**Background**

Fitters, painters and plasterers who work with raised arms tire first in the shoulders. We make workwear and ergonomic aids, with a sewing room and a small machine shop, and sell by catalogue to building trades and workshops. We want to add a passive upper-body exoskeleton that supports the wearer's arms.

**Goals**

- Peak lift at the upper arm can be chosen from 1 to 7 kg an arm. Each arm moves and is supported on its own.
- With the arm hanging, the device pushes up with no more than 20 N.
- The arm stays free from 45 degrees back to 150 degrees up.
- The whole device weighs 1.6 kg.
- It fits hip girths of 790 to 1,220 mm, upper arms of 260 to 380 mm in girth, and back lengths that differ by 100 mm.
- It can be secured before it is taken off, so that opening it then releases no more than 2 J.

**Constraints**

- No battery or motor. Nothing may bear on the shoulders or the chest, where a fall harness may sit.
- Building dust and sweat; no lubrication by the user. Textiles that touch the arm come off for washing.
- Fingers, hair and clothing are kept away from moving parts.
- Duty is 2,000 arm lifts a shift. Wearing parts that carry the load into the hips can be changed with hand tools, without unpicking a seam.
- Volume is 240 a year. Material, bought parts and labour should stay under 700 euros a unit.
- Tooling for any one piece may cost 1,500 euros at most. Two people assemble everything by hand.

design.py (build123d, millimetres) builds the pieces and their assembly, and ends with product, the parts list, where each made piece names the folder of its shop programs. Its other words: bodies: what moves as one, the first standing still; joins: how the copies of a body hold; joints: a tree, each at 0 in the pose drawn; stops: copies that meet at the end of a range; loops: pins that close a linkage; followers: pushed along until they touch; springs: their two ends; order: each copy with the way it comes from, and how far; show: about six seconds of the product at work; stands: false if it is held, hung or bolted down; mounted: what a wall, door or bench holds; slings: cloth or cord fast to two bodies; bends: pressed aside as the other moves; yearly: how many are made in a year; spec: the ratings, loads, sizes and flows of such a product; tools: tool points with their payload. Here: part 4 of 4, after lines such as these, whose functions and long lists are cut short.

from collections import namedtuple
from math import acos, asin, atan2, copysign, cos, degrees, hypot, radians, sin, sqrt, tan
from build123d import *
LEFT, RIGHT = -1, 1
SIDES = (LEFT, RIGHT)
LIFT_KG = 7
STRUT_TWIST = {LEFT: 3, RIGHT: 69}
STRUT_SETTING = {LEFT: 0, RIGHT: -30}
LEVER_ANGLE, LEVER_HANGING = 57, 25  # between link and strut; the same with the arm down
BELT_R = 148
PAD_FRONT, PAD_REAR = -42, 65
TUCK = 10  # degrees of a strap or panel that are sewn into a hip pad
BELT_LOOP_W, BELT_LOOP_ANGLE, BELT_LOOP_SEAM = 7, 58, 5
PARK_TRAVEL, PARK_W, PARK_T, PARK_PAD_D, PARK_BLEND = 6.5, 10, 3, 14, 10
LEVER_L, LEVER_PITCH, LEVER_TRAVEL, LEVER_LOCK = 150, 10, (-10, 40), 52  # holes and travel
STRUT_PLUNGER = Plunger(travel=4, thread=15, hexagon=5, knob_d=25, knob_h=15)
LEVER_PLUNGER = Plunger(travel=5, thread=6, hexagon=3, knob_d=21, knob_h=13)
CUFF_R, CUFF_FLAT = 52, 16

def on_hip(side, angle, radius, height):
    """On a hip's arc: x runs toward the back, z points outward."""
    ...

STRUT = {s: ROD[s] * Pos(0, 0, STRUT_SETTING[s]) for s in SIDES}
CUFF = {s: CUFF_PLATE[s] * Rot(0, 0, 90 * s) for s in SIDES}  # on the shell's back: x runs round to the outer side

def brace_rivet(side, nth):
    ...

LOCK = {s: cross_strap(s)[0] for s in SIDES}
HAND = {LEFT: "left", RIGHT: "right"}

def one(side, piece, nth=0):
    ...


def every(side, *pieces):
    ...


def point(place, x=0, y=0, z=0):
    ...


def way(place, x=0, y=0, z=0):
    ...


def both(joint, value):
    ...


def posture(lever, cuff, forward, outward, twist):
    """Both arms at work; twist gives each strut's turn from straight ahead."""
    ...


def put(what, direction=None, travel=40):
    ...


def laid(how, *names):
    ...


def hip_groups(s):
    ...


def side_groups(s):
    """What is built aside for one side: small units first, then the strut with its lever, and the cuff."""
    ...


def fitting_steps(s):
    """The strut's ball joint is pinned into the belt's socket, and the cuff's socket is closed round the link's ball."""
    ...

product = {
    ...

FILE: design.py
    "order": [
        *hip_groups(LEFT), *hip_groups(RIGHT), *side_groups(LEFT), *side_groups(RIGHT),
        put("@left hip"), *laid("threaded", "Lumbar panel-1"), put("@right hip", way(on_hip(RIGHT, PAD_REAR - TUCK / 2, BELT_R, 0), x=-1), 30),
        *laid("threaded", "Lumbar pad-1", "Upper lumbar strap-1", "Lower lumbar strap-1", "Left lumbar brace-1", "Right lumbar brace-1"),
        *[put(one(s, "Cap rivet", n), way(brace_rivet(s, n), z=1)) for s in SIDES for n in (0, 1)],
        *[put(every(s, "Belt loop"), way(on_hip(s, BELT_LOOP_ANGLE, BELT_R, 0), z=1)) for s in SIDES],
        *laid("threaded", "Waist strap-1"), put(["Buckle socket-1", "Buckle plug-1"], [-1, 0, 0]), *laid("threaded", "Waist strap-2"),
        *laid("threaded", *[name for s in SIDES for name in every(s, "Strap keeper", "Pull loop", "Pull tab")]),
        *[put(f"@{HAND[s]} flank", way(LOCK[s], z=1)) for s in SIDES],
        *fitting_steps(LEFT), *fitting_steps(RIGHT),
        *laid("threaded", "Back tie-1", "Left cross strap-1", "Right cross strap-1", "Cross keeper-1", "Cross keeper-2"),
        *[put(one(s, piece), way(STRUT[s], y=-s), 15) for s in SIDES for piece in ("Post washer", "Post screw")],
    ],
    "show": [
        {"move": {"right strut lock": STRUT_PLUNGER.travel, **both("lever lock", LEVER_PLUNGER.travel)}, "seconds": 0.2},
        {"move": {"right strut length": -STRUT_SETTING[RIGHT], **both("lever length", 3 * LEVER_PITCH)}, "seconds": 0.5},
        {"move": {"right strut lock": 0, **both("lever lock", 0)}, "seconds": 0.2},
        {"move": posture(LEVER_HANGING, cuff=5, forward=-10, outward=0, twist=STRUT_TWIST), "seconds": 0.7},
        {"move": both("park", PARK_TRAVEL), "seconds": 0.2},
        {"move": both("park", 0), "seconds": 0.2},
        {"move": posture(45, cuff=55, forward=-20, outward=0, twist=STRUT_TWIST), "seconds": 0.5},
        {"move": posture(97, cuff=-15, forward=-2, outward=2, twist={LEFT: 20, RIGHT: 50}), "seconds": 1.1},
        {"move": posture(153, cuff=-20, forward=-2, outward=4, twist={LEFT: 35, RIGHT: 45}), "seconds": 1.2},
        {"move": posture(107, cuff=-10, forward=-3, outward=2, twist={LEFT: 40, RIGHT: 70}), "seconds": 1},
        {"move": posture(LEVER_ANGLE, cuff=0, forward=0, outward=0, twist=STRUT_TWIST), "seconds": 1},
    ],
    "tools": [{"on": one(s, "Cuff shell"), "at": point(CUFF[s], z=-CUFF_R), "payload_kg": LIFT_KG} for s in SIDES],
    "stands": False,
    "mounted": ["Belt plate-1", "Belt plate-2"],  # the wearer's hips carry them through the pads
    "spec": {"grams": 1600,
             "loads": [{"on": one(s, "Cuff shell"), "newtons": round(9.81 * LIFT_KG), "way": [0, 0, -1], "at": point(CUFF[s])} for s in SIDES]},
}
